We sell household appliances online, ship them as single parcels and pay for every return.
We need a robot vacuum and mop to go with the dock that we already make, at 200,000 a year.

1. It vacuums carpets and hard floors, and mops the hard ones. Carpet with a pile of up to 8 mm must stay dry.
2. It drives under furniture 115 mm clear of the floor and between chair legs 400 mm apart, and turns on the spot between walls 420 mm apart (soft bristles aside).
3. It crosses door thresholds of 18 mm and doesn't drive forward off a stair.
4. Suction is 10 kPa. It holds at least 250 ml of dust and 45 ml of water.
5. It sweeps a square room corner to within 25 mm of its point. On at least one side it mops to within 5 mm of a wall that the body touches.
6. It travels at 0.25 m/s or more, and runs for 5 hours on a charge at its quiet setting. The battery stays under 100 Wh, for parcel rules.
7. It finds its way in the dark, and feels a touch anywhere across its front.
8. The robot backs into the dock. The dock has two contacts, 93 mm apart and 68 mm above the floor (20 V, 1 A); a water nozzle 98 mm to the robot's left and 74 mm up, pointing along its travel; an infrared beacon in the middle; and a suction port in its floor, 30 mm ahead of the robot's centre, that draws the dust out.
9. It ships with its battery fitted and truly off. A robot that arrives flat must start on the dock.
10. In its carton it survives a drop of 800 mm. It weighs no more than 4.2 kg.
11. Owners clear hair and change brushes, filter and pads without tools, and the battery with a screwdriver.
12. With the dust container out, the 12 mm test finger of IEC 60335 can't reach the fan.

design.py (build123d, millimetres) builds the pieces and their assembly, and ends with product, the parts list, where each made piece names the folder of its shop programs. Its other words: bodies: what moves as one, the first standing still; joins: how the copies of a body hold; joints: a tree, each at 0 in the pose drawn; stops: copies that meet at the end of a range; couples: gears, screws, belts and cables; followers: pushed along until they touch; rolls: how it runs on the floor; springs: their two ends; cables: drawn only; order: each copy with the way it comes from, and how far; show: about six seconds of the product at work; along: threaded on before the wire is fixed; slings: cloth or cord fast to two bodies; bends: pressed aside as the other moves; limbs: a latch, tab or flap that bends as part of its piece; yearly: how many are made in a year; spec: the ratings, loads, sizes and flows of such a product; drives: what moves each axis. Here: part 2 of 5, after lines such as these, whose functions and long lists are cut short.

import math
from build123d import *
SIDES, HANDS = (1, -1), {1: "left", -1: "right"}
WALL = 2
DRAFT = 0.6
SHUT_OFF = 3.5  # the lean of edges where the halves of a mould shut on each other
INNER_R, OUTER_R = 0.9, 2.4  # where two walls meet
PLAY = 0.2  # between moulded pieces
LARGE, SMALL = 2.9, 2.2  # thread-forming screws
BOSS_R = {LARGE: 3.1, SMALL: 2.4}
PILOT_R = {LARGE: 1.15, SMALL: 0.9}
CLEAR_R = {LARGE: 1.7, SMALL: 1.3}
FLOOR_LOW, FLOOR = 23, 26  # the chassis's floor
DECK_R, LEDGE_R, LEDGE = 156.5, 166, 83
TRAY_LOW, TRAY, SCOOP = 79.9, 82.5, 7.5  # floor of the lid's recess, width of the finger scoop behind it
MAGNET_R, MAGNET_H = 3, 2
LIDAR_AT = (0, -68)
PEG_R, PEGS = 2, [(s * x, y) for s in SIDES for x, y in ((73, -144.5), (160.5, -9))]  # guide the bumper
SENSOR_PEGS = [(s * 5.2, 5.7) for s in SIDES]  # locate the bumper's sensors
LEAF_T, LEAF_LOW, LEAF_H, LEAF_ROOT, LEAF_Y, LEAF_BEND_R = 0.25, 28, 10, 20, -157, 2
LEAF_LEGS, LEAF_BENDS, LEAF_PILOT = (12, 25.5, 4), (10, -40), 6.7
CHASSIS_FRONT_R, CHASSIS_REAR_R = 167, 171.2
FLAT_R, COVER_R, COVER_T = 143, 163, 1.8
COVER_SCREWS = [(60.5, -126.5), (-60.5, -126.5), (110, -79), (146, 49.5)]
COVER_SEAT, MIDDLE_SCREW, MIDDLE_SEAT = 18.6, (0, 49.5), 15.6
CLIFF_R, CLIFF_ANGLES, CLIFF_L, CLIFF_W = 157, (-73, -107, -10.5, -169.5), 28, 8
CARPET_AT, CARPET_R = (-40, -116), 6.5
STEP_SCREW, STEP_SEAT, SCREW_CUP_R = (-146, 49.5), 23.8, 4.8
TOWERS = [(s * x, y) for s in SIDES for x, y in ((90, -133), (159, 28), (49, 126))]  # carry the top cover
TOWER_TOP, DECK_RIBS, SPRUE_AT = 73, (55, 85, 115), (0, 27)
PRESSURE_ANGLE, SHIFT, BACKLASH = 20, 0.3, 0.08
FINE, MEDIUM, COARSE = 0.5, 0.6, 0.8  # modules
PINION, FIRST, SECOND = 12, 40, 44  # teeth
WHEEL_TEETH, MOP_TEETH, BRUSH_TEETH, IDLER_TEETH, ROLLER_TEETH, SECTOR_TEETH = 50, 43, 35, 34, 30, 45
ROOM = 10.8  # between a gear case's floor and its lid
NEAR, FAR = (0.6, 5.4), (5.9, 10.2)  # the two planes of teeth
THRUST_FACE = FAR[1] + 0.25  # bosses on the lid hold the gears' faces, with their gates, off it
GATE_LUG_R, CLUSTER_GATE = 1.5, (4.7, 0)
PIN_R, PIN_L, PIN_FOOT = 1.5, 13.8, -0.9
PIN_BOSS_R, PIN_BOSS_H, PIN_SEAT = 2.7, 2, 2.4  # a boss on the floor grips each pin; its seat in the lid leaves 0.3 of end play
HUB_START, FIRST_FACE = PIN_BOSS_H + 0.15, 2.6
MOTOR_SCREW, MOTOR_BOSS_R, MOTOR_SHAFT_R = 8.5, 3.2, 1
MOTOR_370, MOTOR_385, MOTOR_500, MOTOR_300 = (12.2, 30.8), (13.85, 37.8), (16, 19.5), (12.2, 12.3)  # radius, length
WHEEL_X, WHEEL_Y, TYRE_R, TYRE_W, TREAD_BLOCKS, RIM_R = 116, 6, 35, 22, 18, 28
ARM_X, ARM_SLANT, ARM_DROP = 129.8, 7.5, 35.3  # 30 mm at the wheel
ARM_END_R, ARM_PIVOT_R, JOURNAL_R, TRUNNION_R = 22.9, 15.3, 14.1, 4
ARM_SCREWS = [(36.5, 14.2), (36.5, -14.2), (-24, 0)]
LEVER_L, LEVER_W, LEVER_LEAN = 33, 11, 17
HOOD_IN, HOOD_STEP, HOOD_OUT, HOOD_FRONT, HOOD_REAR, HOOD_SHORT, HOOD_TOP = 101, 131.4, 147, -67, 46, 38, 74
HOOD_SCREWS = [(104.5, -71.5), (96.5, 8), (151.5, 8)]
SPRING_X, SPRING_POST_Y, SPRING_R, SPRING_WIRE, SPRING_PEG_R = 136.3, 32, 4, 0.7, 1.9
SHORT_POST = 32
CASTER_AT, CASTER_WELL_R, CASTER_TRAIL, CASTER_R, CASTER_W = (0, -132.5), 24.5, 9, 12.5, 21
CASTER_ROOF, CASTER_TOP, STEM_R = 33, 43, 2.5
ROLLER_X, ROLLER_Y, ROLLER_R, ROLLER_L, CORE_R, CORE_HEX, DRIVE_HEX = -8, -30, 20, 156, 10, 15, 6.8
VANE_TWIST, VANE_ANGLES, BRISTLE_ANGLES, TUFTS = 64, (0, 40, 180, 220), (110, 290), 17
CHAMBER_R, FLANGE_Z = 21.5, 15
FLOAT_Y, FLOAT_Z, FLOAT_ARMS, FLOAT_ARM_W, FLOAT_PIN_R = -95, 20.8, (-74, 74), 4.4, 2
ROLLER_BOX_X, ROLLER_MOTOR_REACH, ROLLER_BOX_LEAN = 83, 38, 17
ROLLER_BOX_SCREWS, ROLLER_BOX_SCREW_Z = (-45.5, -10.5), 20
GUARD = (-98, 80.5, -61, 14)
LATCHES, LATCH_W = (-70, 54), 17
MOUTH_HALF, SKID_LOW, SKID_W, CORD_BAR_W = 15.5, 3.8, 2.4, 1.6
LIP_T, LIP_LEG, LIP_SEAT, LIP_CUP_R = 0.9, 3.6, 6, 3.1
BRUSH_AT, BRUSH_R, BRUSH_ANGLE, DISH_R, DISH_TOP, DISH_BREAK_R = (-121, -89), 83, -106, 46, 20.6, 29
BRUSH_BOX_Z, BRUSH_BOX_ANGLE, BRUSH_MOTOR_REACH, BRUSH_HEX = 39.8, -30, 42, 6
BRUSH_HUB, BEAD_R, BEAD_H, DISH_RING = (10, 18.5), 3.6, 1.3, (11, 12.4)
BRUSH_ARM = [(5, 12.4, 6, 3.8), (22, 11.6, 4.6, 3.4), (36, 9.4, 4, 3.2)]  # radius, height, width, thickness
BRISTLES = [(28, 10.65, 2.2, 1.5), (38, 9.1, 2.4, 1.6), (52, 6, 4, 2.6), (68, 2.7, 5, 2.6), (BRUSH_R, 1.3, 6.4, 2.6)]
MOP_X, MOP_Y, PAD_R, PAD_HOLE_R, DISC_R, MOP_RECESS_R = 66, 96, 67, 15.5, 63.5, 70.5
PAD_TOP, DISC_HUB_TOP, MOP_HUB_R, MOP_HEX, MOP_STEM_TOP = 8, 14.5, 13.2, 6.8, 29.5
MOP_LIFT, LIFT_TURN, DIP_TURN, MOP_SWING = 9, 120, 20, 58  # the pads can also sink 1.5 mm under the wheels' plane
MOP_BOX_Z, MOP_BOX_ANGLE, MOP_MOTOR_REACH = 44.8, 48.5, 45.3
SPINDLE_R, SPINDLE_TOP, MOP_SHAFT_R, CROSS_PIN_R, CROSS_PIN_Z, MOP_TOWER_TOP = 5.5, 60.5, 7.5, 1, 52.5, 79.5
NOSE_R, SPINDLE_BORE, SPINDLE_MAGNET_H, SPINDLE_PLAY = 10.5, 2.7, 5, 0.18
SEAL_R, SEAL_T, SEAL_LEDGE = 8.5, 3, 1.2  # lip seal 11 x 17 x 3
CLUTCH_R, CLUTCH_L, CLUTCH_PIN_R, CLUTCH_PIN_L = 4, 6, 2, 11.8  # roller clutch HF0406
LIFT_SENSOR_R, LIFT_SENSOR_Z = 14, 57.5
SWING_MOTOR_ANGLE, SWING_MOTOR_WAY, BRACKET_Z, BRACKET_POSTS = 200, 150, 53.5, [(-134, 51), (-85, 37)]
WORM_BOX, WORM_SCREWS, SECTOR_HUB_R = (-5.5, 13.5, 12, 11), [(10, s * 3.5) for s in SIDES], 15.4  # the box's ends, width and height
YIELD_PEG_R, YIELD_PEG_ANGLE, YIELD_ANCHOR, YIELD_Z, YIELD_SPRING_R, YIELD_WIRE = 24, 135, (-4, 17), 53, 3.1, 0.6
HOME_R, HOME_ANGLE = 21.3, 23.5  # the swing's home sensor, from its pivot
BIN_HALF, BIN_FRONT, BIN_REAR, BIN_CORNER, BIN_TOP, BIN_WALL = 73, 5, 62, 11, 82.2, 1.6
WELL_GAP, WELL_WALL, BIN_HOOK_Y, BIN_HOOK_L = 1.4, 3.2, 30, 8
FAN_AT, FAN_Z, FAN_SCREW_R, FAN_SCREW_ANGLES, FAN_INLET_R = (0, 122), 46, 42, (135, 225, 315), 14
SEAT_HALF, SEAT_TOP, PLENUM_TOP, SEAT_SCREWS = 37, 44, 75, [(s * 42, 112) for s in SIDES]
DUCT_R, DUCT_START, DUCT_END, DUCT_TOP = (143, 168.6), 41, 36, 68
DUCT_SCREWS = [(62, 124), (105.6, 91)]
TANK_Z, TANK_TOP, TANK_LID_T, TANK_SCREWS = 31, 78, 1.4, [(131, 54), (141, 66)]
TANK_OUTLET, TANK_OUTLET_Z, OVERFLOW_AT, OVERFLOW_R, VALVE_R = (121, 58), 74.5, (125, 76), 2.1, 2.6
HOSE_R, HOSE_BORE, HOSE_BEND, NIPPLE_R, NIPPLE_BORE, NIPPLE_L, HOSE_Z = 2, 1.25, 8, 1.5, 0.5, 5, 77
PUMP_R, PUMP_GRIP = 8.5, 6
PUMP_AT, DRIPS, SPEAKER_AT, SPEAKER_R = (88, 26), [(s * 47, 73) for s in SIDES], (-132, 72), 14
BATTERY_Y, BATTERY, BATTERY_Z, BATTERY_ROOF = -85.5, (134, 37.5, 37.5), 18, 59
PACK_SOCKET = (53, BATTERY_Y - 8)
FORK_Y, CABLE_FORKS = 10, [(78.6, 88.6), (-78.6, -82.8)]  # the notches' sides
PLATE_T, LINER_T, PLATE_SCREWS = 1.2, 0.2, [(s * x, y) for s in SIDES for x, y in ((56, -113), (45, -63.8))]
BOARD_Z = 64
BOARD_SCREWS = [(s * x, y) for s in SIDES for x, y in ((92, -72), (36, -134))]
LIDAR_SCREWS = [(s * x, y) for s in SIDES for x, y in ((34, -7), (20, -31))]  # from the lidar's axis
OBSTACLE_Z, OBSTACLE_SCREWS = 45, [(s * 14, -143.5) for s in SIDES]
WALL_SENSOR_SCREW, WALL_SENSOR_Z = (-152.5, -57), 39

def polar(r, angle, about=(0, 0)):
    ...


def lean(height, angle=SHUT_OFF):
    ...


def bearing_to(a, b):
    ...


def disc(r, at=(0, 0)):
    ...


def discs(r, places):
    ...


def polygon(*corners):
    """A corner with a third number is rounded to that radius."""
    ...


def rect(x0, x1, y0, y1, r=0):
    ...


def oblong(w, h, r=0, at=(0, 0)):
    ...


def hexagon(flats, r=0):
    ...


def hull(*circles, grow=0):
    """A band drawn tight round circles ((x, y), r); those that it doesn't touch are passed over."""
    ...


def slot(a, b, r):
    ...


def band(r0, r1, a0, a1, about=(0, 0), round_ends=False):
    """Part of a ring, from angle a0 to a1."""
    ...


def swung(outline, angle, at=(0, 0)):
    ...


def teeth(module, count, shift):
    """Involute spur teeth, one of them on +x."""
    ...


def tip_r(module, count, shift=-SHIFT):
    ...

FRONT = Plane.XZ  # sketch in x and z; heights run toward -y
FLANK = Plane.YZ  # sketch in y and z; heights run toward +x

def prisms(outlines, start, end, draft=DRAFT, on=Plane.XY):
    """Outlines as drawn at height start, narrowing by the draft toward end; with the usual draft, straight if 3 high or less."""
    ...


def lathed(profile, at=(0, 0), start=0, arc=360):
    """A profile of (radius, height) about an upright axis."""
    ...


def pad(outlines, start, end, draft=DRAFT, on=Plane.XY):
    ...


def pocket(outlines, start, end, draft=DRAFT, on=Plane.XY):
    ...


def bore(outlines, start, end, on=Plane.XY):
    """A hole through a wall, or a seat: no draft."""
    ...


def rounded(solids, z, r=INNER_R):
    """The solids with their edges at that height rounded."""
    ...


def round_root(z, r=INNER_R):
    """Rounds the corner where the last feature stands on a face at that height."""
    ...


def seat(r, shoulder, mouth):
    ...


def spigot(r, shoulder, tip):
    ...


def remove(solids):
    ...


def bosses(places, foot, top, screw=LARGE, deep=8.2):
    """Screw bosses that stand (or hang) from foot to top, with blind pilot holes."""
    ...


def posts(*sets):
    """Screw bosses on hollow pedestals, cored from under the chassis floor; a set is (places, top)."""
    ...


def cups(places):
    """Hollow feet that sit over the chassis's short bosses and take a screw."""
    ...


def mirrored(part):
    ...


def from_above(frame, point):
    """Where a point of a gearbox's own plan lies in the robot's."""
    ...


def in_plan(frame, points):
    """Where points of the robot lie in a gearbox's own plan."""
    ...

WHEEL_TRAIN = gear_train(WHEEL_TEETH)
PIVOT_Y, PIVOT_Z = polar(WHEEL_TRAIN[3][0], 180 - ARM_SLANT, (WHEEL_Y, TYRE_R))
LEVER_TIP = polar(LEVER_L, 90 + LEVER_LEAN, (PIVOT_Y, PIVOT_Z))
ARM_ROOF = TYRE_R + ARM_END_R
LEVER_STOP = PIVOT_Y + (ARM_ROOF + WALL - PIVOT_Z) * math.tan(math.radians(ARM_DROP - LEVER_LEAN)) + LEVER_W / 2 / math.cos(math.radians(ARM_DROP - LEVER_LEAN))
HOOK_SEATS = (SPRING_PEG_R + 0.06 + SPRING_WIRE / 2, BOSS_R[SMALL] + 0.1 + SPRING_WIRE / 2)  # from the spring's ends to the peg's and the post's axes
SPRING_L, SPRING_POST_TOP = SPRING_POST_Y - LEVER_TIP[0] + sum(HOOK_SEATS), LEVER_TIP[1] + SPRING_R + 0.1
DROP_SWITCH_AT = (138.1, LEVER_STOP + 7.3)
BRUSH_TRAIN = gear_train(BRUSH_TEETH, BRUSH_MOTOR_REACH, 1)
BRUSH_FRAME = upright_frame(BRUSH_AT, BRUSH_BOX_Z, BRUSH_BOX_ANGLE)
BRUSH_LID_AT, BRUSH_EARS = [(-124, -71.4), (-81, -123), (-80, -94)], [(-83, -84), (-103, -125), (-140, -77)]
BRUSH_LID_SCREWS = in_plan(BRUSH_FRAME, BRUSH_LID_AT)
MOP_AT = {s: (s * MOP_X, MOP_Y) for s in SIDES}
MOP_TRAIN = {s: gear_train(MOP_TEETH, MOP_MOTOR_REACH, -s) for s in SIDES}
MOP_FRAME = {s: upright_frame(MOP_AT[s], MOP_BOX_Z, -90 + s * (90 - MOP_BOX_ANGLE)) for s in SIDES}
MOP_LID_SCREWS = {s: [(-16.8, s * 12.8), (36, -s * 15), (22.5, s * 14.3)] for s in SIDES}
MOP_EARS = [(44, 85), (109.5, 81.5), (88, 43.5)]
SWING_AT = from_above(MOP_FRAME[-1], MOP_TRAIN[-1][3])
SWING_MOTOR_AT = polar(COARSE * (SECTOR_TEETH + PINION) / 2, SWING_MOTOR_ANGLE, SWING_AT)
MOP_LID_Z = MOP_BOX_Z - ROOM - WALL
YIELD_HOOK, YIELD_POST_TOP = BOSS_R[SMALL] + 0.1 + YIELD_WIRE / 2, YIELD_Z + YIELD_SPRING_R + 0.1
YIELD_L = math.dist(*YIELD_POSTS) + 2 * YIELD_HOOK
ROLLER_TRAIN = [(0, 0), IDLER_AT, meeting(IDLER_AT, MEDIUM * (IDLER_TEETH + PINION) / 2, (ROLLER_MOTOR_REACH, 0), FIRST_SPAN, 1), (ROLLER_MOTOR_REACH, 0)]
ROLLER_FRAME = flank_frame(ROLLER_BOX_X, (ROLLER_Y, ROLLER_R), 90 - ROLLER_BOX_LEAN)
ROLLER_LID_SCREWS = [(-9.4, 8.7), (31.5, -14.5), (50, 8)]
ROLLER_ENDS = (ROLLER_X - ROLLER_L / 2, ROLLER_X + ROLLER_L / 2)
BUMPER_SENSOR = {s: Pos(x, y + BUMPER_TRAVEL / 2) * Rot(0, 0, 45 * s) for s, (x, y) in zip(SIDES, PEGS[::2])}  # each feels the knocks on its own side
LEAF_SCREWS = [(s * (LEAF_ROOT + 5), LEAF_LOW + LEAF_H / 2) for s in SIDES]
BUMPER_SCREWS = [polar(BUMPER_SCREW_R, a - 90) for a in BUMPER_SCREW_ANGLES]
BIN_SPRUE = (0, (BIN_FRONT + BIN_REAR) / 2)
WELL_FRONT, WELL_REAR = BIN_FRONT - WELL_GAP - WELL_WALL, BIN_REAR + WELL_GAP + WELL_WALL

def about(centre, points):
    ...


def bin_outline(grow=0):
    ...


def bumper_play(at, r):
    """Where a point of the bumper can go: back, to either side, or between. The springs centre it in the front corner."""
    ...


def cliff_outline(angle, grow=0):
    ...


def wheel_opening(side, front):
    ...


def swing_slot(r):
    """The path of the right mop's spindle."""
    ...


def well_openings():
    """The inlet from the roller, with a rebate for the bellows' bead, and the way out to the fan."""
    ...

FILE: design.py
def make_chassis():
    battery = oblong(BATTERY[0] + 2, BATTERY[1] + 1.5, 1.5, (0, BATTERY_Y))
    under, cup_top = MIDDLE_SEAT + COVER_T, STEP_SEAT + COVER_T
    with BuildPart() as chassis:
        floor = disc(CHASSIS_FRONT_R) + (disc(CHASSIS_REAR_R) & rect(-180, 180, 14, 180))
        pad(floor - [bumper_play(at, BOSS_R[SMALL] + 0.8) for at in BUMPER_SCREWS], FLOOR_LOW, FLOOR)
        pad([band(CHASSIS_REAR_R - 2.2, CHASSIS_REAR_R, a, b) for a, b in ((6, 78), (102, 122), (150, 174))], FLOOR, FLOOR + 14)  # open where the mop swings out
        pad(band(CHASSIS_FRONT_R - 4.5, CHASSIS_FRONT_R - 1.5, -52, -7), FLOOR, LEDGE - WALL, 0.5)
        pad(band(COVER_R + 0.5, COVER_R + 2, 60, 120), FLOOR_LOW, FLOOR_LOW - 1)
        # wells for the bin, the battery and the caster
        pad(bin_outline(WELL_GAP + WELL_WALL), FLOOR, TRAY_LOW, 0.5)
        pocket(bin_outline(WELL_GAP), FLOOR, TRAY_LOW, -0.5)
        pocket(rect(-90, 90, 18, 42), TRAY_LOW, BIN_TOP - 12, 3)  # room for fingers
        remove(well_openings())
        for inner, outer in CABLE_FORKS:  # the top cover shuts them over the long leads
            way = math.copysign(1, inner)
            pad(rect(inner - 2 * way, outer + 1.3 * way, FORK_Y - 0.6, FORK_Y + 0.6), TRAY_LOW - PLAY, FLOOR, -0.5)
            pocket(rect(inner, outer, FORK_Y - 2, FORK_Y + 2), TRAY_LOW, TRAY_LOW - 7, 1)
        add(rounded(prisms(oblong(BATTERY[0] + 2 + 2 * WALL, BATTERY[1] + 1.5 + 2 * WALL, 1.5 + WALL, (0, BATTERY_Y)), FLOOR, BATTERY_ROOF), BATTERY_ROOF, OUTER_R))
        add(rounded(prisms(disc(CASTER_WELL_R + WALL, CASTER_AT), FLOOR, CASTER_ROOF + WALL), CASTER_ROOF + WALL, OUTER_R))
        pad(disc(STEM_R + 2.2, CASTER_AT), CASTER_ROOF + WALL, CASTER_TOP)
        for outline, roof in ((battery, BATTERY_ROOF - WALL), (disc(CASTER_WELL_R, CASTER_AT), CASTER_ROOF)):
            remove(rounded(prisms(outline, FLOOR_LOW, roof), roof))
        pocket(disc(STEM_R + 0.06, CASTER_AT), CASTER_TOP, CASTER_ROOF, -0.5)
        bore(oblong(14.7, 8.2, 1, PACK_SOCKET), BATTERY_ROOF - WALL, BATTERY_ROOF)
        bore(disc(3.5, BIN_SPRUE), FLOOR - 0.7, FLOOR)  # room for the stub of the bin's sprue
        # openings for the roller, the wheels, the side brush and the mops
        bore(polygon((GUARD[0] - 1, -62, 2), (99.5, -62, 2), (99.5, WELL_FRONT, 2), (GUARD[0] - 1, WELL_FRONT, 2)), FLOOR_LOW, FLOOR)
        bore([wheel_opening(side, HOOD_FRONT + WALL) for side in SIDES], FLOOR_LOW, FLOOR)
        bore([disc(7.6, BRUSH_AT), *discs(2.6, BRUSH_LID_AT), *discs(PIN_BOSS_R + 0.7, [from_above(BRUSH_FRAME, at) for at in BRUSH_TRAIN[1:3]]), disc(NOSE_R + 0.3, MOP_AT[1]), swing_slot(NOSE_R + 0.15)], FLOOR_LOW, FLOOR)
        for side in SIDES:  # saddles for the wheel arms
            for x, r in ((HOOD_IN, JOURNAL_R), (HOOD_OUT - WALL, TRUNNION_R)):
                pad(rect(side * (x + 0.1), side * (x + WALL), PIVOT_Y - r - WALL, PIVOT_Y + r + WALL), FLOOR, PIVOT_Z, 0.5)
                bore(disc(r + 0.15, (PIVOT_Y, PIVOT_Z)), side * (x - 1), side * (x + WALL + 1), FLANK)
        # towers: the top cover's screws go in from below
        pad(discs(5, TOWERS), TOWER_TOP, FLOOR, -0.5)
        pocket(discs(3.3, TOWERS), TOWER_TOP - WALL, FLOOR_LOW, -0.5)
        bore(discs(CLEAR_R[LARGE], TOWERS), TOWER_TOP - WALL, TOWER_TOP)
        # bosses and posts
        bosses(HOOD_SCREWS + [(-x, y) for x, y in HOOD_SCREWS] + SEAT_SCREWS + DUCT_SCREWS, FLOOR, SHORT_POST, deep=8)
        posts((BOARD_SCREWS, BOARD_Z), (BRUSH_EARS, BRUSH_BOX_Z), (MOP_EARS, MOP_BOX_Z), (BRACKET_POSTS, BRACKET_Z), ([WALL_SENSOR_SCREW], WALL_SENSOR_Z))
        bosses(about(LIDAR_AT, LIDAR_SCREWS), BATTERY_ROOF, BOARD_Z, SMALL, 5.4)
        bosses(OBSTACLE_SCREWS, CASTER_ROOF + WALL, OBSTACLE_Z, deep=10)
        pad(discs(BOSS_R[LARGE], COVER_SCREWS), FLOOR, FLOOR + 4.8)
        pad(discs(BOSS_R[LARGE], COVER_SCREWS), FLOOR_LOW, COVER_SEAT + COVER_T)
        pocket(discs(PILOT_R[LARGE], COVER_SCREWS), COVER_SEAT + COVER_T, FLOOR + 3.2)
        pad(disc(SCREW_CUP_R + WALL, STEP_SCREW), FLOOR, cup_top + WALL)  # over the cup that sinks the screw in the bottom cover's step
        pad(disc(BOSS_R[LARGE], STEP_SCREW), cup_top + WALL, cup_top + 10.4)
        pocket(disc(SCREW_CUP_R + 2 * PLAY, STEP_SCREW), FLOOR_LOW, cup_top)
        pocket(disc(PILOT_R[LARGE], STEP_SCREW), cup_top, cup_top + 8.8)
        bosses([MIDDLE_SCREW], FLOOR_LOW, under, deep=FLOOR - under)
        bosses(PLATE_SCREWS, FLOOR_LOW, BATTERY_Z, SMALL, 6.2)
        pad(oblong(76, 1.8, 0, SPRUE_AT) + disc(2.3, SPRUE_AT) + rect(-0.9, 0.9, SPRUE_AT[1], MIDDLE_SCREW[1] - 2), FLOOR_LOW, under)
        # the swing's post, the bumper's guides and springs
        pad(disc(STEM_R + 2.2, SWING_AT), FLOOR, MOP_LID_Z)
        bore(disc(STEM_R - 0.04, SWING_AT), MOP_LID_Z, MOP_LID_Z - 7.5)
        pad([rect(x - 5, x + 5, LEAF_Y, LEAF_Y + 1.6) + rect(x - 2.2, x + 2.2, LEAF_Y, LEAF_Y + 7.5) for x, _ in LEAF_SCREWS], LEAF_LOW + LEAF_H, FLOOR, -0.5)
        bore(discs(PILOT_R[SMALL], LEAF_SCREWS), 1 - LEAF_Y, -LEAF_Y - LEAF_PILOT, FRONT)
        bore([bumper_play(at, PEG_R + 0.1) for at in PEGS], FLOOR_LOW, FLOOR)
        (x, y), round_hole = SENSOR_PEGS[0], disc(1.05, SENSOR_PEGS[1])
        bore([place * hole for place in BUMPER_SENSOR.values() for hole in (round_hole, slot((x - 0.2, y), (x + 0.2, y), 1.05))], FLOOR_LOW, FLOOR)
        # sensors, speaker, tank, pump and the nozzles over the mops
        bore([cliff_outline(a, 0.1) for a in CLIFF_ANGLES] + [disc(CARPET_R + 0.1, CARPET_AT)], FLOOR_LOW, FLOOR)
        pad(disc(SPEAKER_R + 1.5, SPEAKER_AT) - disc(SPEAKER_R + 0.1, SPEAKER_AT), FLOOR, FLOOR + 3)
        bore(discs(1.2, [SPEAKER_AT, *(polar(6, a, SPEAKER_AT) for a in range(0, 360, 60))]), FLOOR_LOW, FLOOR)
        bore([disc(OVERFLOW_R + 2.1, OVERFLOW_AT), *discs(CLEAR_R[LARGE], TANK_SCREWS)], FLOOR_LOW, FLOOR)
        pad(disc(PUMP_R + 3.1, PUMP_AT) - disc(PUMP_R + 1.45, PUMP_AT), FLOOR, FLOOR + PUMP_GRIP)
        pad(discs(NIPPLE_R, DRIPS), FLOOR, FLOOR + NIPPLE_L)
        pocket(discs(NIPPLE_BORE, DRIPS), FLOOR_LOW, FLOOR + NIPPLE_L)
        pad(rect(DUCT_START + 0.2, DUCT_START + WALL, 138.8, 159.2), FLOOR, FAN_Z - PLAY)  # shuts the duct under the fan's outlet
        pad([rect(s * 68, s * 86, -64.6, -63.2) for s in SIDES], FLOOR, FLOOR + 5)
    return chassis.part


# Gears and gear cases. A case's z runs from the inside of its floor, which carries the motor, to its lid.


def make_motor_pinion():
    with BuildPart() as pinion:
        pad(teeth(FINE, PINION, SHIFT), NEAR[0] + 0.4, NEAR[1] + 0.3, 0)
        bore(disc(MOTOR_SHAFT_R - 0.04), 0, FAR[0])
    return pinion.part


def pin_bore(narrow=FAR[1], wide=0):
    pocket(disc(PIN_R + 0.07), narrow, wide, -0.5)


def gated_hub(r):
    """A hub with a lug for the gate."""
    return hull(((0, 0), r), (CLUSTER_GATE, GATE_LUG_R))


def make_first_cluster():
    with BuildPart() as cluster:
        pad(gated_hub(PIN_BOSS_R), HUB_START, FIRST_FACE)
        pad(teeth(FINE, FIRST, -SHIFT), FIRST_FACE, NEAR[1], 0)
        pad(teeth(MEDIUM, PINION, SHIFT), NEAR[1], FAR[1], 0)
        pin_bore(HUB_START, FAR[1])
    return cluster.part


def make_second_cluster():
    with BuildPart() as cluster:
        pad(teeth(COARSE, PINION, SHIFT), NEAR[0] - 0.2, FAR[0], 0)
        bore(disc(PIN_BOSS_R + 0.25), 0, HUB_START)
        pad(teeth(MEDIUM, SECOND, -SHIFT), FAR[0], FAR[1], 0)
        pocket(disc(10.3) - gated_hub(3.6), FAR[1], FAR[0] + 2)
        pin_bore()
    return cluster.part


def output_wheel(count, hub_r):
    """The last wheel of a train: rim, web and hub."""
    pad(teeth(COARSE, count, -SHIFT), *NEAR, 0)
    pocket(disc(COARSE * count / 2 - 3.3) - disc(hub_r), NEAR[1], NEAR[0] + 2.2, 2)


def gear_rooms(train, output_r, second_r=tip_r(MEDIUM, SECOND)):
    """The circles that a case's wall runs round."""
    return list(zip(train, (output_r + 2.3, second_r + 2.3, tip_r(FINE, FIRST) + 2.3, MOTOR_SCREW + 5.5)))


def motor_screws(train):
    """Square to the first mesh, so that their heads clear the wheel."""
    return [polar(MOTOR_SCREW, bearing_to(train[3], train[2]) + 90 * s, train[3]) for s in SIDES]


def pin_seats(train, r, floor, mouth):
    """Blind, with a lead-in."""
    lead_in = math.copysign(0.3, floor - mouth)
    remove([lathed([(0, floor), (r, floor), (r, mouth + lead_in), (r + 0.3, mouth), (0, mouth)], at) for at in train[1:3]])


def gear_case(train, rooms, screws, ears=()):
    pad(hull(*rooms), -WALL, ROOM)
    for at in ears:
        pad(slot(at, min(train, key=lambda p: math.dist(p, at)), 3.4), -WALL, 0)
    remove(rounded(prisms(hull(*rooms, grow=-1.8), ROOM, 0), 0))
    pad(discs(BOSS_R[SMALL] + 0.1, screws), -WALL, ROOM)
    pocket(discs(PILOT_R[SMALL], screws), ROOM, 1)
    pad(discs(PIN_BOSS_R, train[1:3]), 0, PIN_BOSS_H)
    pin_seats(train, PIN_R - 0.015, PIN_FOOT, PIN_BOSS_H)
    bore([disc(MOTOR_BOSS_R + 0.05, train[3]), *discs(1.4, motor_screws(train))], -WALL, 0)
    if ears:
        bore(discs(CLEAR_R[LARGE], ears), -WALL, 0)


def gear_lid(train, rooms, screws):
    pad(hull(*rooms) + discs(BOSS_R[SMALL] + 0.1, screws), ROOM, ROOM + WALL)
    pad(discs(PIN_BOSS_R + 0.2, train[1:3]), ROOM + WALL, ROOM + PIN_SEAT + 1)
    pad(discs(PIN_BOSS_R, train[1:3]), ROOM, THRUST_FACE)
    pin_seats(train, PIN_R + 0.02, ROOM + PIN_SEAT, THRUST_FACE)
    bore(discs(CLEAR_R[SMALL], screws), ROOM, ROOM + WALL)


def meshed(at, turned, count, other, other_count):
    """How far the other gear is turned when it meshes with this one."""
    way = bearing_to(at, other)
    return way + 180 + (180 + (way - turned) * count) / other_count


def train_places(frame, train, counts):
    """Places of a train's four shafts, turned so that their teeth mesh; counts: (wheel, pinion) of each stage."""
    angles = [0]
    for k, (wheel, pinion) in enumerate(counts):
        angles.append(meshed(train[k], angles[-1], wheel, train[k + 1], pinion))
    return [frame * Pos(*at) * Rot(0, 0, a) for at, a in zip(train, angles)]


# Drive wheels

ARM_ROOMS = [(WHEEL_TRAIN[0], ARM_END_R), (WHEEL_TRAIN[3], ARM_PIVOT_R)]
AXLE_R, AXLE_HEX, AXLE_HEAD, AXLE_END = 3, 8, (2.4, 5.4), -24
AXLE_FLANGE, WHEEL_BEARINGS = (5, 6.6), (-5, -17)
KNURL_R, AXLE_STEP = 2.7, -16.8  # the knurl's crests pass through the bearings


def make_wheel_arm():
    pivot, journal = WHEEL_TRAIN[3], HOOD_IN + WALL + 2 * PLAY - ARM_X
    with BuildPart() as arm:
        gear_case(WHEEL_TRAIN, ARM_ROOMS, ARM_SCREWS)
        pad(disc(ARM_PIVOT_R - 0.1, pivot), -WALL, journal)  # the motor's sleeve is the inner pivot
        pad(disc(JOURNAL_R, pivot), journal, journal - 2.8)
        remove(rounded(prisms(disc(MOTOR_370[0] + 0.1, pivot), -WALL, journal - 2.8, -DRAFT), -WALL))
        pad(disc(8.6), -WALL, WHEEL_BEARINGS[1])
        round_root(-WALL)
        pocket(disc(5.7), WHEEL_BEARINGS[0], WHEEL_BEARINGS[1], 1)
        seat(6.48, WHEEL_BEARINGS[0], 0)
        seat(6.48, WHEEL_BEARINGS[1] + 5, WHEEL_BEARINGS[1])
    return arm.part


def arm_cover(side):
    pivot = WHEEL_TRAIN[3]
    tip = polar(LEVER_L, -side * (90 - ARM_SLANT - LEVER_LEAN), pivot)
    with BuildPart() as cover:
        gear_lid(WHEEL_TRAIN, ARM_ROOMS, ARM_SCREWS)
        pad(slot(pivot, tip, LEVER_W / 2), ROOM, ROOM + WALL)
        pad(disc(SPRING_PEG_R, tip), ROOM - 8, ROOM, -DRAFT)  # the spring's peg
        shoulder = HOOD_OUT - WALL - PLAY - ARM_X
        pad(disc(TRUNNION_R + 1.2, pivot), ROOM + WALL, shoulder)
        pad(disc(TRUNNION_R, pivot), shoulder, shoulder + 2.4)
        pocket(disc(TRUNNION_R - 1.6, pivot), ROOM, shoulder + 0.6)
    return cover.part


def make_left_arm_cover():
    return arm_cover(1)


def make_right_arm_cover():
    return arm_cover(-1)


def make_wheel_gear():
    with BuildPart() as gear:
        output_wheel(WHEEL_TEETH, 6.8)
        pad(disc(AXLE_R + 1.1), 0, NEAR[0])
        bore(hexagon(AXLE_HEX - 0.04), *AXLE_HEAD)
        bore(disc(AXLE_R - 0.02), 0, NEAR[1])
    return gear.part


def axle_shank(r=AXLE_R):
    return [(0, AXLE_END), (KNURL_R - 0.4, AXLE_END), (KNURL_R, AXLE_END + 0.4), (KNURL_R, AXLE_STEP - 0.3), (r, AXLE_STEP + 0.2), (r, AXLE_HEAD[0])]


def make_wheel_axle():
    with BuildPart() as axle:
        add(lathed([*axle_shank(), (0, AXLE_HEAD[0])]))
        pad(hexagon(AXLE_HEX), *AXLE_HEAD)
        pad(disc(AXLE_FLANGE[0]), AXLE_HEAD[1], AXLE_FLANGE[1])
    return axle.part


def make_wheel_hub():
    inboard, outboard = WHEEL_X - TYRE_W / 2 - ARM_X, WHEEL_X + TYRE_W / 2 - ARM_X
    with BuildPart() as hub:
        pad(disc(RIM_R), inboard, outboard, 0.5)
        remove(rounded(prisms(disc(RIM_R - 2.2), outboard, inboard + WALL), inboard + WALL))
        pad([swung(rect(4, RIM_R - 1, -0.7, 0.7), a) for a in range(0, 360, 60)], inboard + WALL, inboard + 5.5)
        pad(disc(AXLE_R + 2.6), inboard + WALL, WHEEL_BEARINGS[1] - 0.5)
        pad(disc(AXLE_R + 1.1), WHEEL_BEARINGS[1] - 0.5, WHEEL_BEARINGS[1])
        pocket(disc(KNURL_R - 0.048), AXLE_END + 0.4, WHEEL_BEARINGS[1], -0.5)  # the axle's knurl cuts into it
        pocket(disc(KNURL_R + 0.3), WHEEL_BEARINGS[1], WHEEL_BEARINGS[1] - 0.4, 30)
        pocket(disc(KNURL_R + 0.1), AXLE_END + 0.4, inboard, -2)
    return hub.part


def make_tyre():
    inboard, middle, outboard = (WHEEL_X + k * TYRE_W / 2 - ARM_X for k in (-1, 0, 1))
    step = 360 / TREAD_BLOCKS
    groove = rect(TYRE_R - 3, TYRE_R + 1, -2.5, 2.5)  # takes in a threshold's edge, so that the next block hooks onto it
    tread = disc(TYRE_R) - [swung(groove, step * (k + 0.5)) for k in range(TREAD_BLOCKS)]
    with BuildPart() as tyre:
        pad(tread, middle, outboard, 0.5)
        pad(tread, middle, inboard, 0.5)
        pocket(disc(RIM_R), inboard, outboard, 0.5)
        dimples = discs(0.8, [polar(TYRE_R - 5, a) for a in range(0, 360, 8)])
        bore(dimples, outboard, outboard - 2.5)
        bore(dimples, inboard, inboard + 2.5)
    return tyre.part


def journal_notches():
    """They come down over the chassis's saddles, and hold the arm's two pivots."""
    foot = WALL + lean(PIVOT_Z - FLOOR)
    notch = lambda r: polygon((PIVOT_Y - r - foot, FLOOR), (PIVOT_Y + r + foot, FLOOR), (PIVOT_Y + r + WALL, PIVOT_Z), (PIVOT_Y - r - WALL, PIVOT_Z)) + disc(r + 0.15, (PIVOT_Y, PIVOT_Z))
    past = 0.3 + lean(PIVOT_Z + JOURNAL_R - FLOOR)
    between = prisms(rect(HOOD_IN - past, HOOD_OUT + past, -90, 0), FLOOR, HOOD_TOP, SHUT_OFF)[0]
    return [prisms(notch(r), x, x + way * (WALL + past + 1.2), 0, FLANK)[0] & between for x, way, r in ((HOOD_IN + WALL + 1.2, -1, JOURNAL_R), (HOOD_OUT - WALL - 1.2, 1, TRUNNION_R))]

def make_left_wheel_housing():
    def hoods(inset):
        side_view = polygon((HOOD_FRONT + inset, FLOOR), (HOOD_FRONT + inset + 0.4, ARM_ROOF + WALL - inset, 3), (-24 + inset / 2, HOOD_TOP - inset, 20), (HOOD_REAR - inset - 0.5, HOOD_TOP - inset, TYRE_R + 4 - inset), (HOOD_REAR - inset, FLOOR))
        wheel = prisms(rect(HOOD_IN + inset, HOOD_STEP - inset, -90, 90), FLOOR, HOOD_TOP, 0.5)[0] & prisms(side_view, 90, 150, 0, FLANK)[0]
        r, roof = INNER_R if inset else OUTER_R, ARM_ROOF + WALL - inset
        flanks = [edge for face in wheel.faces().sort_by(SortBy.AREA) if abs(face.normal_at().X) > 0.9 for edge in face.edges() if edge.center().Z > FLOOR + 1]
        arm = prisms(rect(HOOD_IN + 8, HOOD_OUT - inset, HOOD_FRONT + inset, HOOD_SHORT - inset, 4 - inset), FLOOR, roof, 0.5)
        return [wheel.fillet(r, flanks), *rounded(arm, roof, r)]

    post = (SPRING_X, SPRING_POST_Y)
    with BuildPart() as housing:
        add(hoods(0))
        cups(HOOD_SCREWS)
        remove(hoods(WALL))
        remove(journal_notches())
        bore(rect(HOOD_STEP + 0.6, HOOD_OUT - WALL - 1.4, HOOD_FRONT + 3, LEVER_STOP), ARM_ROOF - INNER_R, ARM_ROOF + WALL)  # its rear end stops the drop
        pad(rect(SPRING_X - 0.8, SPRING_X + 0.8, SPRING_POST_Y - 10, SPRING_POST_Y), ARM_ROOF + WALL, LEVER_TIP[1] - SPRING_R - 0.6)
        bosses([post], ARM_ROOF + WALL, SPRING_POST_TOP, SMALL, 14)
        pad(discs(0.95, [(DROP_SWITCH_AT[0] + s * 3.25, DROP_SWITCH_AT[1]) for s in SIDES]), ARM_ROOF + WALL, ARM_ROOF + WALL + 3)
    return housing.part


def make_right_wheel_housing():
    return mirrored(make_left_wheel_housing())


def tension_spring(r, wire, length, eyes):
    """eyes: how far each hook's middle lies from its end, and the plane of the hook."""
    with BuildPart() as spring:
        pad(disc(r) - disc(r - wire), 0, length, 0)
        for (seat_at, plane), z in zip(eyes, (eyes[0][0], length - eyes[1][0])):
            bore(disc(seat_at - wire / 2, (0, z)), -r, r, plane)
    return spring.part


def make_suspension_spring():
    return tension_spring(SPRING_R, SPRING_WIRE, SPRING_L, list(zip(HOOK_SEATS, (FRONT, FLANK))))


# Caster

FORK_LOW, FORK_ROOF, FORK_TOP, STEM_HEAD, STEM_TOP = 8, 26, CASTER_ROOF - 1, 1.5, CASTER_TOP + 3
RING_R, RING_GROOVE = 2.03, (CASTER_TOP + 0.1, CASTER_TOP + 1.2)  # an O-ring here keeps the caster in, and lets a hand pull it out


def make_caster_fork():
    r, half = CASTER_WELL_R - 1.4, CASTER_W / 2 + 0.3
    bowl = lambda inset: lathed([(0, FORK_LOW + inset), (r - 0.3 - inset, FORK_LOW + inset, 13 - inset), (r - inset, FORK_ROOF + WALL), (0, FORK_ROOF + WALL)], start=90)
    tunnel = lambda grow: rect(-half - 0.2 - grow, half + 0.2 + grow, CASTER_TRAIL - CASTER_R - 1 - grow, 40, 2 + grow)
    with BuildPart() as room:
        add(bowl(WALL))
        pocket(tunnel(WALL + 0.2), FORK_LOW, FORK_ROOF + WALL)
    with BuildPart() as fork:
        add(bowl(0))
        remove(room.solids())
        pocket(tunnel(0), FORK_LOW, FORK_ROOF)
        pad(disc(STEM_R + 2.3), FORK_ROOF + WALL, FORK_TOP)
        bore(disc(STEM_R - 0.03), FORK_ROOF, FORK_TOP)
        bore(disc(PIN_R - 0.02, (CASTER_TRAIL, CASTER_R)), -r, r, FLANK)
    return fork.part


def make_caster_wheel():
    half = CASTER_W / 2
    with BuildPart() as wheel:
        with BuildSketch(FRONT):
            with BuildLine():
                ThreePointArc((CASTER_R - 2.5, -half), (CASTER_R, 0), (CASTER_R - 2.5, half))
                Polyline((CASTER_R - 2.5, half), (0, half), (0, -half), (CASTER_R - 2.5, -half))
            make_face()
        revolve(axis=Axis.Z)
        for way in SIDES:
            add(lathed([(3.7, way * half), (CASTER_R - 4.3, way * half), (CASTER_R - 4.5, way * 1.2), (3.9, way * 1.2)]), mode=Mode.SUBTRACT)
        pocket(disc(PIN_R + 0.1), half, -half, -0.5)
    return wheel.part


def make_caster_stem():
    with BuildPart() as stem:
        pad(disc(STEM_R + STEM_HEAD), FORK_ROOF - STEM_HEAD, FORK_ROOF)
        pad(disc(STEM_R), FORK_ROOF, STEM_TOP, 0)
        chamfer(stem.edges().sort_by(Axis.Z)[-1], 0.4)
        bore(disc(STEM_R + 1) - disc(RING_R), *RING_GROOVE)
    return stem.part


# Side brush

BRUSH_ROOMS = gear_rooms(BRUSH_TRAIN, tip_r(COARSE, BRUSH_TEETH))
BRUSH_BUSH = (ROOM, ROOM + 6)


def make_side_brush_case():
    with BuildPart() as case:
        gear_case(BRUSH_TRAIN, BRUSH_ROOMS, BRUSH_LID_SCREWS, in_plan(BRUSH_FRAME, BRUSH_EARS))
        bore(disc(3.1), -WALL, 0)
    return case.part


def make_side_brush_lid():
    with BuildPart() as lid:
        gear_lid(BRUSH_TRAIN, BRUSH_ROOMS, BRUSH_LID_SCREWS)
        pad(disc(6.9), ROOM + WALL, BRUSH_BUSH[1] + 1, 1)
        pocket(disc(4.3), BRUSH_BUSH[1], BRUSH_BUSH[1] + 1, 2)
        seat(4.98, *reversed(BRUSH_BUSH))
    return lid.part


def make_side_brush_gear():
    foot, top = (BRUSH_BOX_Z - z for z in reversed(BRUSH_HUB))
    with BuildPart() as gear:
        output_wheel(BRUSH_TEETH, 4.6)
        pad(disc(4.4), 0.15, NEAR[0])
        pad(disc(3), 0.15, -WALL)
        pad(disc(4.6), NEAR[1], ROOM - 0.15, 1)
        pad(disc(3.93), ROOM - 0.15, foot)
        pad(hexagon(BRUSH_HEX), top + 0.28, foot, -DRAFT)
        add(lathed([(0, top), (BRUSH_HEX / 2 - 0.1, top), (BEAD_R, top + 0.3), (BEAD_R, top + 0.6), (BEAD_R - 0.9, top + BEAD_H), (0, top + BEAD_H)]))  # the brush clicks over it
        pocket(disc(1.8), -WALL, top - 1.5)
    return gear.part


def brush_arm(stations):
    """An arm along +x through (radius, height, width, thickness)."""
    return Solid.make_loft([(FLANK.offset(r).location * oblong(w, t, 0.45 * t, (0, z))).outer_wire() for r, z, w, t in stations], ruled=True)


def make_side_brush():
    low, top = BRUSH_HUB
    with BuildPart() as brush:
        add(lathed([(0, low), (6, low), (8.5, low + 2), (8.5, low + 4), (6.2, low + 5), (6, top), (0, top)], start=60))
        with PolarLocations(0, 3):
            add(brush_arm(BRUSH_ARM))
        pocket(swung(hexagon(BRUSH_HEX - 0.04), BRUSH_BOX_ANGLE - BRUSH_ANGLE), low, top, -DRAFT)
        with PolarLocations(0, 3):
            remove(make_bristle_bundle())
    return brush.part


def make_bristle_bundle():
    with BuildPart() as bundle:
        add(brush_arm(BRISTLES))
    return bundle.part


# Mops. Forward, the spindle runs free in a roller clutch. Backward, the clutch holds it, so that the ramps on the output gear run
# under its pin and lift it; the controller reverses at a third of the voltage, until the lift sensor answers. The gear train keeps
# it up. Forward again, the ramps run away and the spring lowers it. Ramps, clutch and seal are greased.

MOP_ROOMS = {s: gear_rooms(MOP_TRAIN[s], tip_r(COARSE, MOP_TEETH)) for s in SIDES}
MOP_BEARINGS = (-5, ROOM)
NOSE_END = MOP_BOX_Z - FLOOR_LOW - 0.7
SECTOR_Z, LUG_HALF = (-WALL - 0.6, -WALL - 5), 2.3
SPRING_SEAT, SPINDLE_MAGNET_Z = MOP_TOWER_TOP - 1.6, MOP_STEM_TOP + 2.45
CLUTCH_Z, LIFT_MAGNET_Z = SPINDLE_TOP - CLUTCH_L - 0.2, CROSS_PIN_Z - CROSS_PIN_R - MAGNET_H
CUP_FLOOR, CUP_TOP, CUP_R, KEY_RIB = SPINDLE_TOP + 1.5, CLUTCH_Z + CLUTCH_PIN_L + 0.2, 9, (7.9, 2)  # the rib's inner edge and width
MOP_SPRING_R, MOP_WIRE, MOP_SPRING_L = 4.3, 0.55, SPRING_SEAT - CUP_FLOOR
SEAL_TRACK = MOP_BOX_Z - MOP_BEARINGS[1] - 5.5  # below it the spindle has no parting line


def yield_post(at, foot):
    """A hook of the yield spring lies on its shoulder, under a screw's head."""
    shoulder = MOP_BOX_Z - YIELD_Z + YIELD_SPRING_R + 0.1
    pad(disc(YIELD_SPRING_R, at), foot, shoulder)
    pad(disc(BOSS_R[SMALL], at), shoulder, MOP_BOX_Z - YIELD_POST_TOP)
    pocket(disc(PILOT_R[SMALL], at), MOP_BOX_Z - YIELD_POST_TOP, foot - 0.5)


def mop_case(side):
    train = MOP_TRAIN[side]
    with BuildPart() as case:
        gear_case(train, MOP_ROOMS[side], MOP_LID_SCREWS[side], in_plan(MOP_FRAME[side], MOP_EARS) if side > 0 else ())
        pad(disc(13.9), -WALL, MOP_BEARINGS[0] - 1.8)
        round_root(-WALL)
        add(rounded(prisms(disc(11.4), MOP_BEARINGS[0] - 1.8, MOP_BOX_Z - MOP_TOWER_TOP), MOP_BOX_Z - MOP_TOWER_TOP, OUTER_R))
        round_root(MOP_BEARINGS[0] - 1.8)
        pad([rect(-LIFT_SENSOR_R - 2.5, -9, s * 2.4, s * 4) for s in SIDES], -WALL, MOP_BOX_Z - LIFT_SENSOR_Z)  # carry the lift sensor
        seat(11.98, MOP_BEARINGS[0], 0)
        remove(rounded(prisms(disc(9.7), MOP_BEARINGS[0], MOP_BOX_Z - SPRING_SEAT), MOP_BOX_Z - SPRING_SEAT))
        pad(disc(3.6) - disc(2.4), MOP_BOX_Z - SPRING_SEAT, MOP_BOX_Z - SPRING_SEAT + 2)  # pilot of the spring
        pad([rect(s * KEY_RIB[0], s * 10.4, -KEY_RIB[1] / 2, KEY_RIB[1] / 2) for s in SIDES], MOP_BOX_Z - SPRING_SEAT, MOP_BEARINGS[0] - 0.8, 0.5)  # keep the spring seat from turning
        if side < 0:  # the sleeve round the motor is the swing's upper pivot; the yield spring draws its lug against the sector
            pad(disc(JOURNAL_R - 0.1, train[3]), -WALL, MOP_BOX_Z - BRACKET_Z - WALL, 0.5)
            pad(swung(rect(12, 16.3, -LUG_HALF, LUG_HALF), 180, train[3]), -WALL, SECTOR_Z[1], SHUT_OFF)
            remove(rounded(prisms(disc(MOTOR_370[0] + 0.1, train[3]), -WALL, MOP_BOX_Z - BRACKET_Z - WALL, -0.5), -WALL))
            pad(disc(YIELD_SPRING_R, YIELD_ANCHOR), -WALL, 0)
            yield_post(YIELD_ANCHOR, -WALL)
    return case.part


def mop_lid(side):
    with BuildPart() as lid:
        gear_lid(MOP_TRAIN[side], MOP_ROOMS[side], MOP_LID_SCREWS[side])
        pad(disc(13.9), ROOM + WALL, ROOM + 6.6)
        pad(disc(NOSE_R), ROOM + 6.6, NOSE_END)
        seat(11.98, ROOM + 5, ROOM)
        seat(SEAL_R, NOSE_END - SEAL_LEDGE, ROOM + 5.4)  # the seal goes in from inside, and the bearing after it
        pocket(disc(SPINDLE_R + 0.7), ROOM, NOSE_END)
        bore(disc(9.3), ROOM + 5, ROOM + 5.4)
        if side < 0:
            pad(disc(STEM_R + 1.7, MOP_TRAIN[side][3]), ROOM, ROOM - 4)
            bore(disc(STEM_R + 0.08, MOP_TRAIN[side][3]), ROOM + WALL, ROOM - 2.8)
            vane = MOP_BOX_ANGLE + 180 - HOME_ANGLE
            pad(band(HOME_R - 0.6, HOME_R + 0.6, vane - 4, vane + 12, MOP_TRAIN[side][3]), ROOM + WALL, MOP_BOX_Z - FLOOR - 1.7)  # shades the home sensor
    return lid.part


def lift_ramps(side):
    """What is cut from the top of the output gear's shaft: two helical ramps, each between two stops."""
    foot, pitch = MOP_BOX_Z - CROSS_PIN_Z + CROSS_PIN_R / math.cos(math.atan(MOP_LIFT / math.radians(LIFT_TURN) / SPINDLE_R)), MOP_LIFT * 360 / LIFT_TURN
    margin = math.degrees(math.asin(CROSS_PIN_R / (SPINDLE_R + SPINDLE_PLAY + 0.07))) + 0.5
    span, below = DIP_TURN + LIFT_TURN + 2 * margin, DIP_TURN + margin
    start = foot + pitch * below / 360
    helix = Rot(180, 0, 0) * Edge.make_helix(pitch, pitch * span / 360, SPINDLE_R, lefthand=side < 0)
    ramp = Solid.sweep(FRONT.location * rect(SPINDLE_R - 1, MOP_SHAFT_R + 1, 0, -20), Wire([helix]), is_frenet=True)
    return [Pos(0, 0, start) * Rot(0, 0, a + side * below) * ramp for a in (0, 180)]


def mop_gear(side):
    top = MOP_BOX_Z - CROSS_PIN_Z - MOP_LIFT - CROSS_PIN_R
    with BuildPart() as gear:
        output_wheel(MOP_TEETH, MOP_SHAFT_R + 0.35)
        pad(disc(MOP_SHAFT_R + 1.3), NEAR[0], 0, 5)
        pad(disc(MOP_SHAFT_R + 0.35), NEAR[1], MOP_BEARINGS[1], 0.7)
        spigot(MOP_SHAFT_R + 0.02, MOP_BEARINGS[1], MOP_BEARINGS[1] + 5)
        pad(disc(MOP_SHAFT_R + 0.045), 0, top, 0.8)
        pocket(disc(SPINDLE_R + SPINDLE_PLAY), NEAR[0], top, -0.7)
        pocket(disc(SPINDLE_R + SPINDLE_PLAY), NEAR[0], MOP_BEARINGS[1] + 5, -1.1)
        remove(lift_ramps(side))
    return gear.part


def make_left_mop_case():
    return mop_case(1)


def make_right_mop_case():
    return mop_case(-1)


def make_left_mop_lid():
    return mop_lid(1)


def make_right_mop_lid():
    return mop_lid(-1)


def make_left_mop_gear():
    return mop_gear(1)


def make_right_mop_gear():
    return mop_gear(-1)


def make_mop_spindle():
    socket, floor = SPINDLE_MAGNET_Z, SPINDLE_MAGNET_Z + SPINDLE_MAGNET_H
    with BuildPart() as spindle:
        pad(disc(SPINDLE_R), SEAL_TRACK, SPINDLE_TOP, 0)
        pad(disc(SPINDLE_R), SEAL_TRACK, DISC_HUB_TOP, 0.5)
        ends = spindle.edges().filter_by(GeomType.CIRCLE).sort_by(Axis.Z)
        chamfer([ends[0], ends[-1]], 0.4)
        pocket(hexagon(MOP_HEX + 0.45), DISC_HUB_TOP, socket, 0.5)
        pocket(disc(MAGNET_R + 0.03), floor, socket, -0.5)
        pocket(disc(SPINDLE_BORE), floor, LIFT_MAGNET_Z - 1.6)
        pocket(disc(MAGNET_R + 0.03), LIFT_MAGNET_Z, CLUTCH_Z, -0.5)
        seat(CLUTCH_R - 0.04, CLUTCH_Z, SPINDLE_TOP)
        bore(disc(CROSS_PIN_R - 0.02, (0, CROSS_PIN_Z)), -SPINDLE_R, SPINDLE_R, FLANK)
    return spindle.part


def make_spring_seat():
    notches = [rect(s * (KEY_RIB[0] - 0.2), s * 12, -KEY_RIB[1] / 2 - 0.1, KEY_RIB[1] / 2 + 0.1) for s in SIDES]
    grip = CLUTCH_PIN_R - 0.045
    with BuildPart() as cup:
        pad(disc(SPINDLE_R), CUP_TOP, SPINDLE_TOP)
        pad(disc(CUP_R) - notches, CUP_TOP, CUP_TOP - WALL)
        pocket(disc(MOP_SPRING_R + 0.25) - disc(3.35), CUP_TOP, CUP_FLOOR)
        remove(lathed([(0, CUP_TOP), (grip, CUP_TOP), (grip, SPINDLE_TOP + 0.3), (grip + 0.3, SPINDLE_TOP), (0, SPINDLE_TOP)]))
    return cup.part


def make_mop_spring():
    with BuildPart() as spring:
        pad(disc(MOP_SPRING_R) - disc(MOP_SPRING_R - MOP_WIRE), 0, MOP_SPRING_L, 0)
    return spring.part


def make_yield_spring():
    return tension_spring(YIELD_SPRING_R, YIELD_WIRE, YIELD_L, [(YIELD_HOOK, FRONT)] * 2)


def make_mop_hub():
    with BuildPart() as hub:
        pad(disc(MOP_HUB_R), PAD_TOP, PAD_TOP - 4.5)
        fillet(hub.edges().sort_by(Axis.Z)[0], 1.2)
        pocket(disc(MOP_HUB_R - 1.8) - disc(MOP_HEX / 2 + 1), PAD_TOP, PAD_TOP - 2.5)
        pad(hexagon(MOP_HEX + 0.3), PAD_TOP, MOP_STEM_TOP, 0.5)
        pocket(disc(PILOT_R[LARGE]), MOP_STEM_TOP, PAD_TOP - 2.5)
    return hub.part


def make_mop_disc():
    plate = PAD_TOP + 2.3
    with BuildPart() as mop:
        pad(disc(DISC_R), PAD_TOP, PAD_TOP + 3.4)
        fillet(mop.edges().filter_by(GeomType.CIRCLE).sort_by(Axis.Z)[-1], 0.8)
        pocket(disc(DISC_R - 1.8), PAD_TOP + 3.4, plate)
        pad([swung(rect(5, DISC_R - 1, -0.6, 0.6), a) for a in range(0, 360, 45)], plate, PAD_TOP + 3.2)
        pad(disc(SPINDLE_R + 0.4), plate, DISC_HUB_TOP)
        bore([band(24, 40, a + 8, a + 37) for a in range(0, 360, 45)], PAD_TOP, plate)  # let the water through
        pocket(hexagon(MOP_HEX + 0.4), PAD_TOP, DISC_HUB_TOP, 0.5)
    return mop.part


def make_hook_tape():
    with BuildPart() as tape:
        pad(disc(DISC_R - 2) - disc(42), PAD_TOP - 0.6, PAD_TOP)
    return tape.part


def make_loop_cloth():
    with BuildPart() as cloth:
        pad(disc(DISC_R) - disc(PAD_HOLE_R), PAD_TOP - 1.2, PAD_TOP - 0.6)
    return cloth.part


def make_pad_sponge():
    with BuildPart() as sponge:
        pad(disc(DISC_R) - disc(PAD_HOLE_R), 0, 2)
    return sponge.part


def make_chenille():
    def tufts(r, tip, count):
        """A row of tufts, laid over by the turning."""
        step = 360 / count
        return polygon(*[polar(at, step * (k + turn)) for k in range(count) for at, turn in ((r, 0), (tip, 1.1), (tip - 0.9, 1.25))])

    top = PAD_TOP - 3.2
    with BuildPart() as pile:
        pad(tufts(DISC_R - 0.2, PAD_R, 60) - disc(PAD_HOLE_R), top - 2.6, top)
        pad([tufts(r + 1.8, r + 5.6, round(0.8 * r)) - disc(r) for r in (17, 24, 31, 38, 45, 52)] + [tufts(60, DISC_R - 0.5, 54) - disc(58.5)], 0, top - 2.6)
    return pile.part


def sector_keyway():
    """One end stops the lug; from there the mop can be pushed home while the sector stays out."""
    stop = LUG_HALF + 0.05
    return prisms(polygon((0, stop), (-20, stop), polar(24, 210), polar(20, 191 + MOP_SWING), (0, 0)), -WALL, SECTOR_Z[1] - 0.1, SHUT_OFF)[0]


def make_swing_sector():
    middle = -(SWING_MOTOR_ANGLE - MOP_SWING / 2 - MOP_BOX_ANGLE - 180)
    with BuildPart() as sector:
        pad(teeth(COARSE, SECTOR_TEETH, -SHIFT) & band(5, 25, middle - 44, middle + 44), *SECTOR_Z, 0)
        pad(disc(SECTOR_HUB_R + 1.1), -WALL, MOP_BOX_Z - BRACKET_Z + PLAY, 0.5)
        pad(disc(SECTOR_HUB_R), MOP_BOX_Z - BRACKET_Z + PLAY, MOP_BOX_Z - BRACKET_Z - WALL + PLAY)
        peg = polar(YIELD_PEG_R, YIELD_PEG_ANGLE)
        pad(hull(((0, 0), 9), (peg, YIELD_SPRING_R)), SECTOR_Z[0], MOP_BOX_Z - YIELD_Z + YIELD_SPRING_R + 0.1)
        yield_post(peg, SECTOR_Z[0] - 0.5)
        pocket(disc(JOURNAL_R + 0.02), -WALL, -11, 0.5)
        remove(sector_keyway())
    return sector.part


def make_swing_pinion():
    with BuildPart() as pinion:
        pad(teeth(COARSE, PINION, SHIFT), SECTOR_Z[0] - 0.2, SECTOR_Z[1], 0)
        bore(disc(1.46) & rect(-2, 1, -2, 2), 0, -10)
    return pinion.part


SWING_MOTOR = Pos(*SWING_MOTOR_AT, BRACKET_Z + WALL) * Rot(180, 0, -SWING_MOTOR_WAY)
SWING_MOTOR_SCREWS = [from_above(SWING_MOTOR, at) for at in WORM_SCREWS]


def make_swing_bracket():
    with BuildPart() as bracket:
        shelf = hull((SWING_MOTOR_AT, 8), (BRACKET_POSTS[0], 4), *((at, 3.6) for at in SWING_MOTOR_SCREWS))
        pad(hull((SWING_AT, 14), (SWING_MOTOR_AT, 8)) + hull((SWING_AT, 12), (BRACKET_POSTS[1], 4)) + disc(SECTOR_HUB_R + 3, SWING_AT) + shelf, BRACKET_Z, BRACKET_Z + WALL)
        bore([disc(SECTOR_HUB_R + 0.1, SWING_AT), disc(2.05, SWING_MOTOR_AT), *discs(0.9, SWING_MOTOR_SCREWS), *discs(CLEAR_R[LARGE], BRACKET_POSTS)], BRACKET_Z, BRACKET_Z + WALL)
    return bracket.part


# Roller. Its pieces lie along their own z, with z = 0 in its middle, or at its end for the plugs and the cap.

ROLLER_ROOMS = gear_rooms(ROLLER_TRAIN, tip_r(MEDIUM, ROLLER_TEETH, SHIFT), tip_r(MEDIUM, IDLER_TEETH))
ROLLER_EARS = in_plan(ROLLER_FRAME, [(ROLLER_BOX_X, y, ROLLER_BOX_SCREW_Z) for y in ROLLER_BOX_SCREWS])
SLEEVE_R, CAP_W, CAP_END = CORE_R + 1.5, 14, ROLLER_ENDS[0] - 8.5
FLOAT_ARM = [(-50, FLANGE_Z), (FLOAT_Y + 9, FLANGE_Z), (FLOAT_Y - 2.4, FLOAT_Z - 2.2), (FLOAT_Y - 2.45, FLOAT_Z - 0.1), (FLOAT_Y - 2.3, FLOAT_Z + 1.4), (FLOAT_Y + 5, FLOAT_Z + 1.4), (-62, FLOAT_Z - 0.4), (-50, FLOAT_Z + 3)]
CHAMBER_REAR, GUARD_BARB = ROLLER_Y + CHAMBER_R + WALL, FLANGE_Z + WALL + 0.05
LIP_Y, LIP_ENDS, LIP_CUP_TOP = ROLLER_Y + MOUTH_HALF, (ROLLER_ENDS[0] - 2, ROLLER_ENDS[1] + 2), LIP_SEAT + 1.2
GUARD_HOOKS = [(x + shift, y, way) for x in LATCHES for shift, y, way in ((0, -3, 1), (6, -56, -1))]


def chevron(section, twist=VANE_TWIST, half=ROLLER_L / 2 - 1):
    """A section twisted from the roller's middle toward both ends: a V."""
    one = Solid.extrude_linear_with_rotation(section, (0, 0, 0), (0, 0, half), twist)
    return [one, one.mirror(Plane.XY)]


def make_roller_core():
    with BuildPart() as core:
        pad(disc(CORE_R) - hexagon(CORE_HEX), 1 - ROLLER_L / 2, ROLLER_L / 2 - 1, 0)
    return core.part


def make_roller_sleeve():
    with BuildPart() as sleeve:
        pad(disc(SLEEVE_R), 1 - ROLLER_L / 2, ROLLER_L / 2 - 1, 0)
        for a in VANE_ANGLES:
            add(chevron(swung(polygon((CORE_R + 0.5, -1.2), (ROLLER_R - 0.1, -0.7), (ROLLER_R - 0.1, 0.7), (CORE_R + 0.5, 1.2)), a)))
        bore(disc(CORE_R), -ROLLER_L / 2, ROLLER_L / 2)
        half = CORD_BAR_W / 2 + 0.9  # the vanes part over the guard's bar
        remove(lathed([(SLEEVE_R + 0.6, -half), (ROLLER_R + 1, -half - 0.2), (ROLLER_R + 1, half + 0.2), (SLEEVE_R + 0.6, half)]))
    return sleeve.part


def make_bristle_row():
    half = ROLLER_L / 2 - 1
    with BuildPart() as row:
        add(chevron(band(SLEEVE_R, SLEEVE_R + 1.6, -9, 9)))
        for k in range(TUFTS):  # leaning toward the middle
            root = 9.6 + k * (half - 12.1) / (TUFTS - 1)
            for way in SIDES:
                foot, tip = (Vector(*polar(r, VANE_TWIST * z / half), way * z) for r, z in ((SLEEVE_R + 0.9, root), (ROLLER_R - 0.8, root - 6.5)))
                add(Solid.extrude(Face(Wire.make_polygon([foot + Vector(*polar(u, VANE_TWIST * root / half + 90), v) for u, v in ((-1, -1.5), (1, -1.5), (1, 1.5), (-1, 1.5))])), tip - foot), clean=False)
    return row.part


def roller_plug():
    pad(disc(SLEEVE_R), 0, -1)
    pad(hexagon(CORE_HEX - 0.06), -1, -11, 0.5)


def make_drive_plug():
    with BuildPart() as plug:
        roller_plug()
        remove(rounded(prisms(hexagon(DRIVE_HEX + 0.3, INNER_R), 0, -9, 0.5), -9, 0.7))
        pocket(hexagon(DRIVE_HEX + 1.8, INNER_R + 0.75), 0, -5, 10)  # flared, so that a hand can tilt the roller out
        remove(rounded(prisms(hexagon(CORE_HEX - 3.1, OUTER_R + 1.15) - hexagon(DRIVE_HEX + 2.8, OUTER_R), -11, -3.5), -3.5, 0.45))
    return plug.part


def make_idle_plug():
    with BuildPart() as plug:
        roller_plug()
        remove(rounded(prisms(hexagon(CORE_HEX - 3.4, 1.5), -11, -1.8), -1.8))
        pad(disc(3.4), 0, 2)
        spigot(2.52, 2, 7)
        pocket(disc(1.2), -1.8, 5.8)
    return plug.part


def make_roller_cap():
    with BuildPart() as cap:
        pad(oblong(CAP_W, CAP_W, 1), 2, 8.5, 0.5)
        seat(5.48, 7, 2)
        bore(disc(4.2), 7, 7.4)
    return cap.part


def make_roller_case():
    with BuildPart() as case:
        gear_case(ROLLER_TRAIN, ROLLER_ROOMS, ROLLER_LID_SCREWS)
        pad([slot(at, (0, 0), 3.2) for at in ROLLER_EARS], -WALL, 0)
        pad(disc(10.6), 0, 5, 1)
        seat(7.98, 0, 5)
        pocket(disc(6.6), 0, -WALL, 2)
        bore(discs(CLEAR_R[SMALL], ROLLER_EARS), -WALL, 0)
    return case.part


def make_roller_lid():
    with BuildPart() as lid:
        gear_lid(ROLLER_TRAIN, ROLLER_ROOMS, ROLLER_LID_SCREWS)
        bore(disc(3.1), ROOM, ROOM + WALL)
    return lid.part


def make_idler():
    with BuildPart() as idler:
        pad(disc(2.8), HUB_START, FAR[0], -DRAFT)
        pad(teeth(MEDIUM, IDLER_TEETH, -SHIFT), *FAR, 0)
        pocket(disc(7.4) - gated_hub(3.4), FAR[1], FAR[0] + 2)
        pin_bore()
    return idler.part
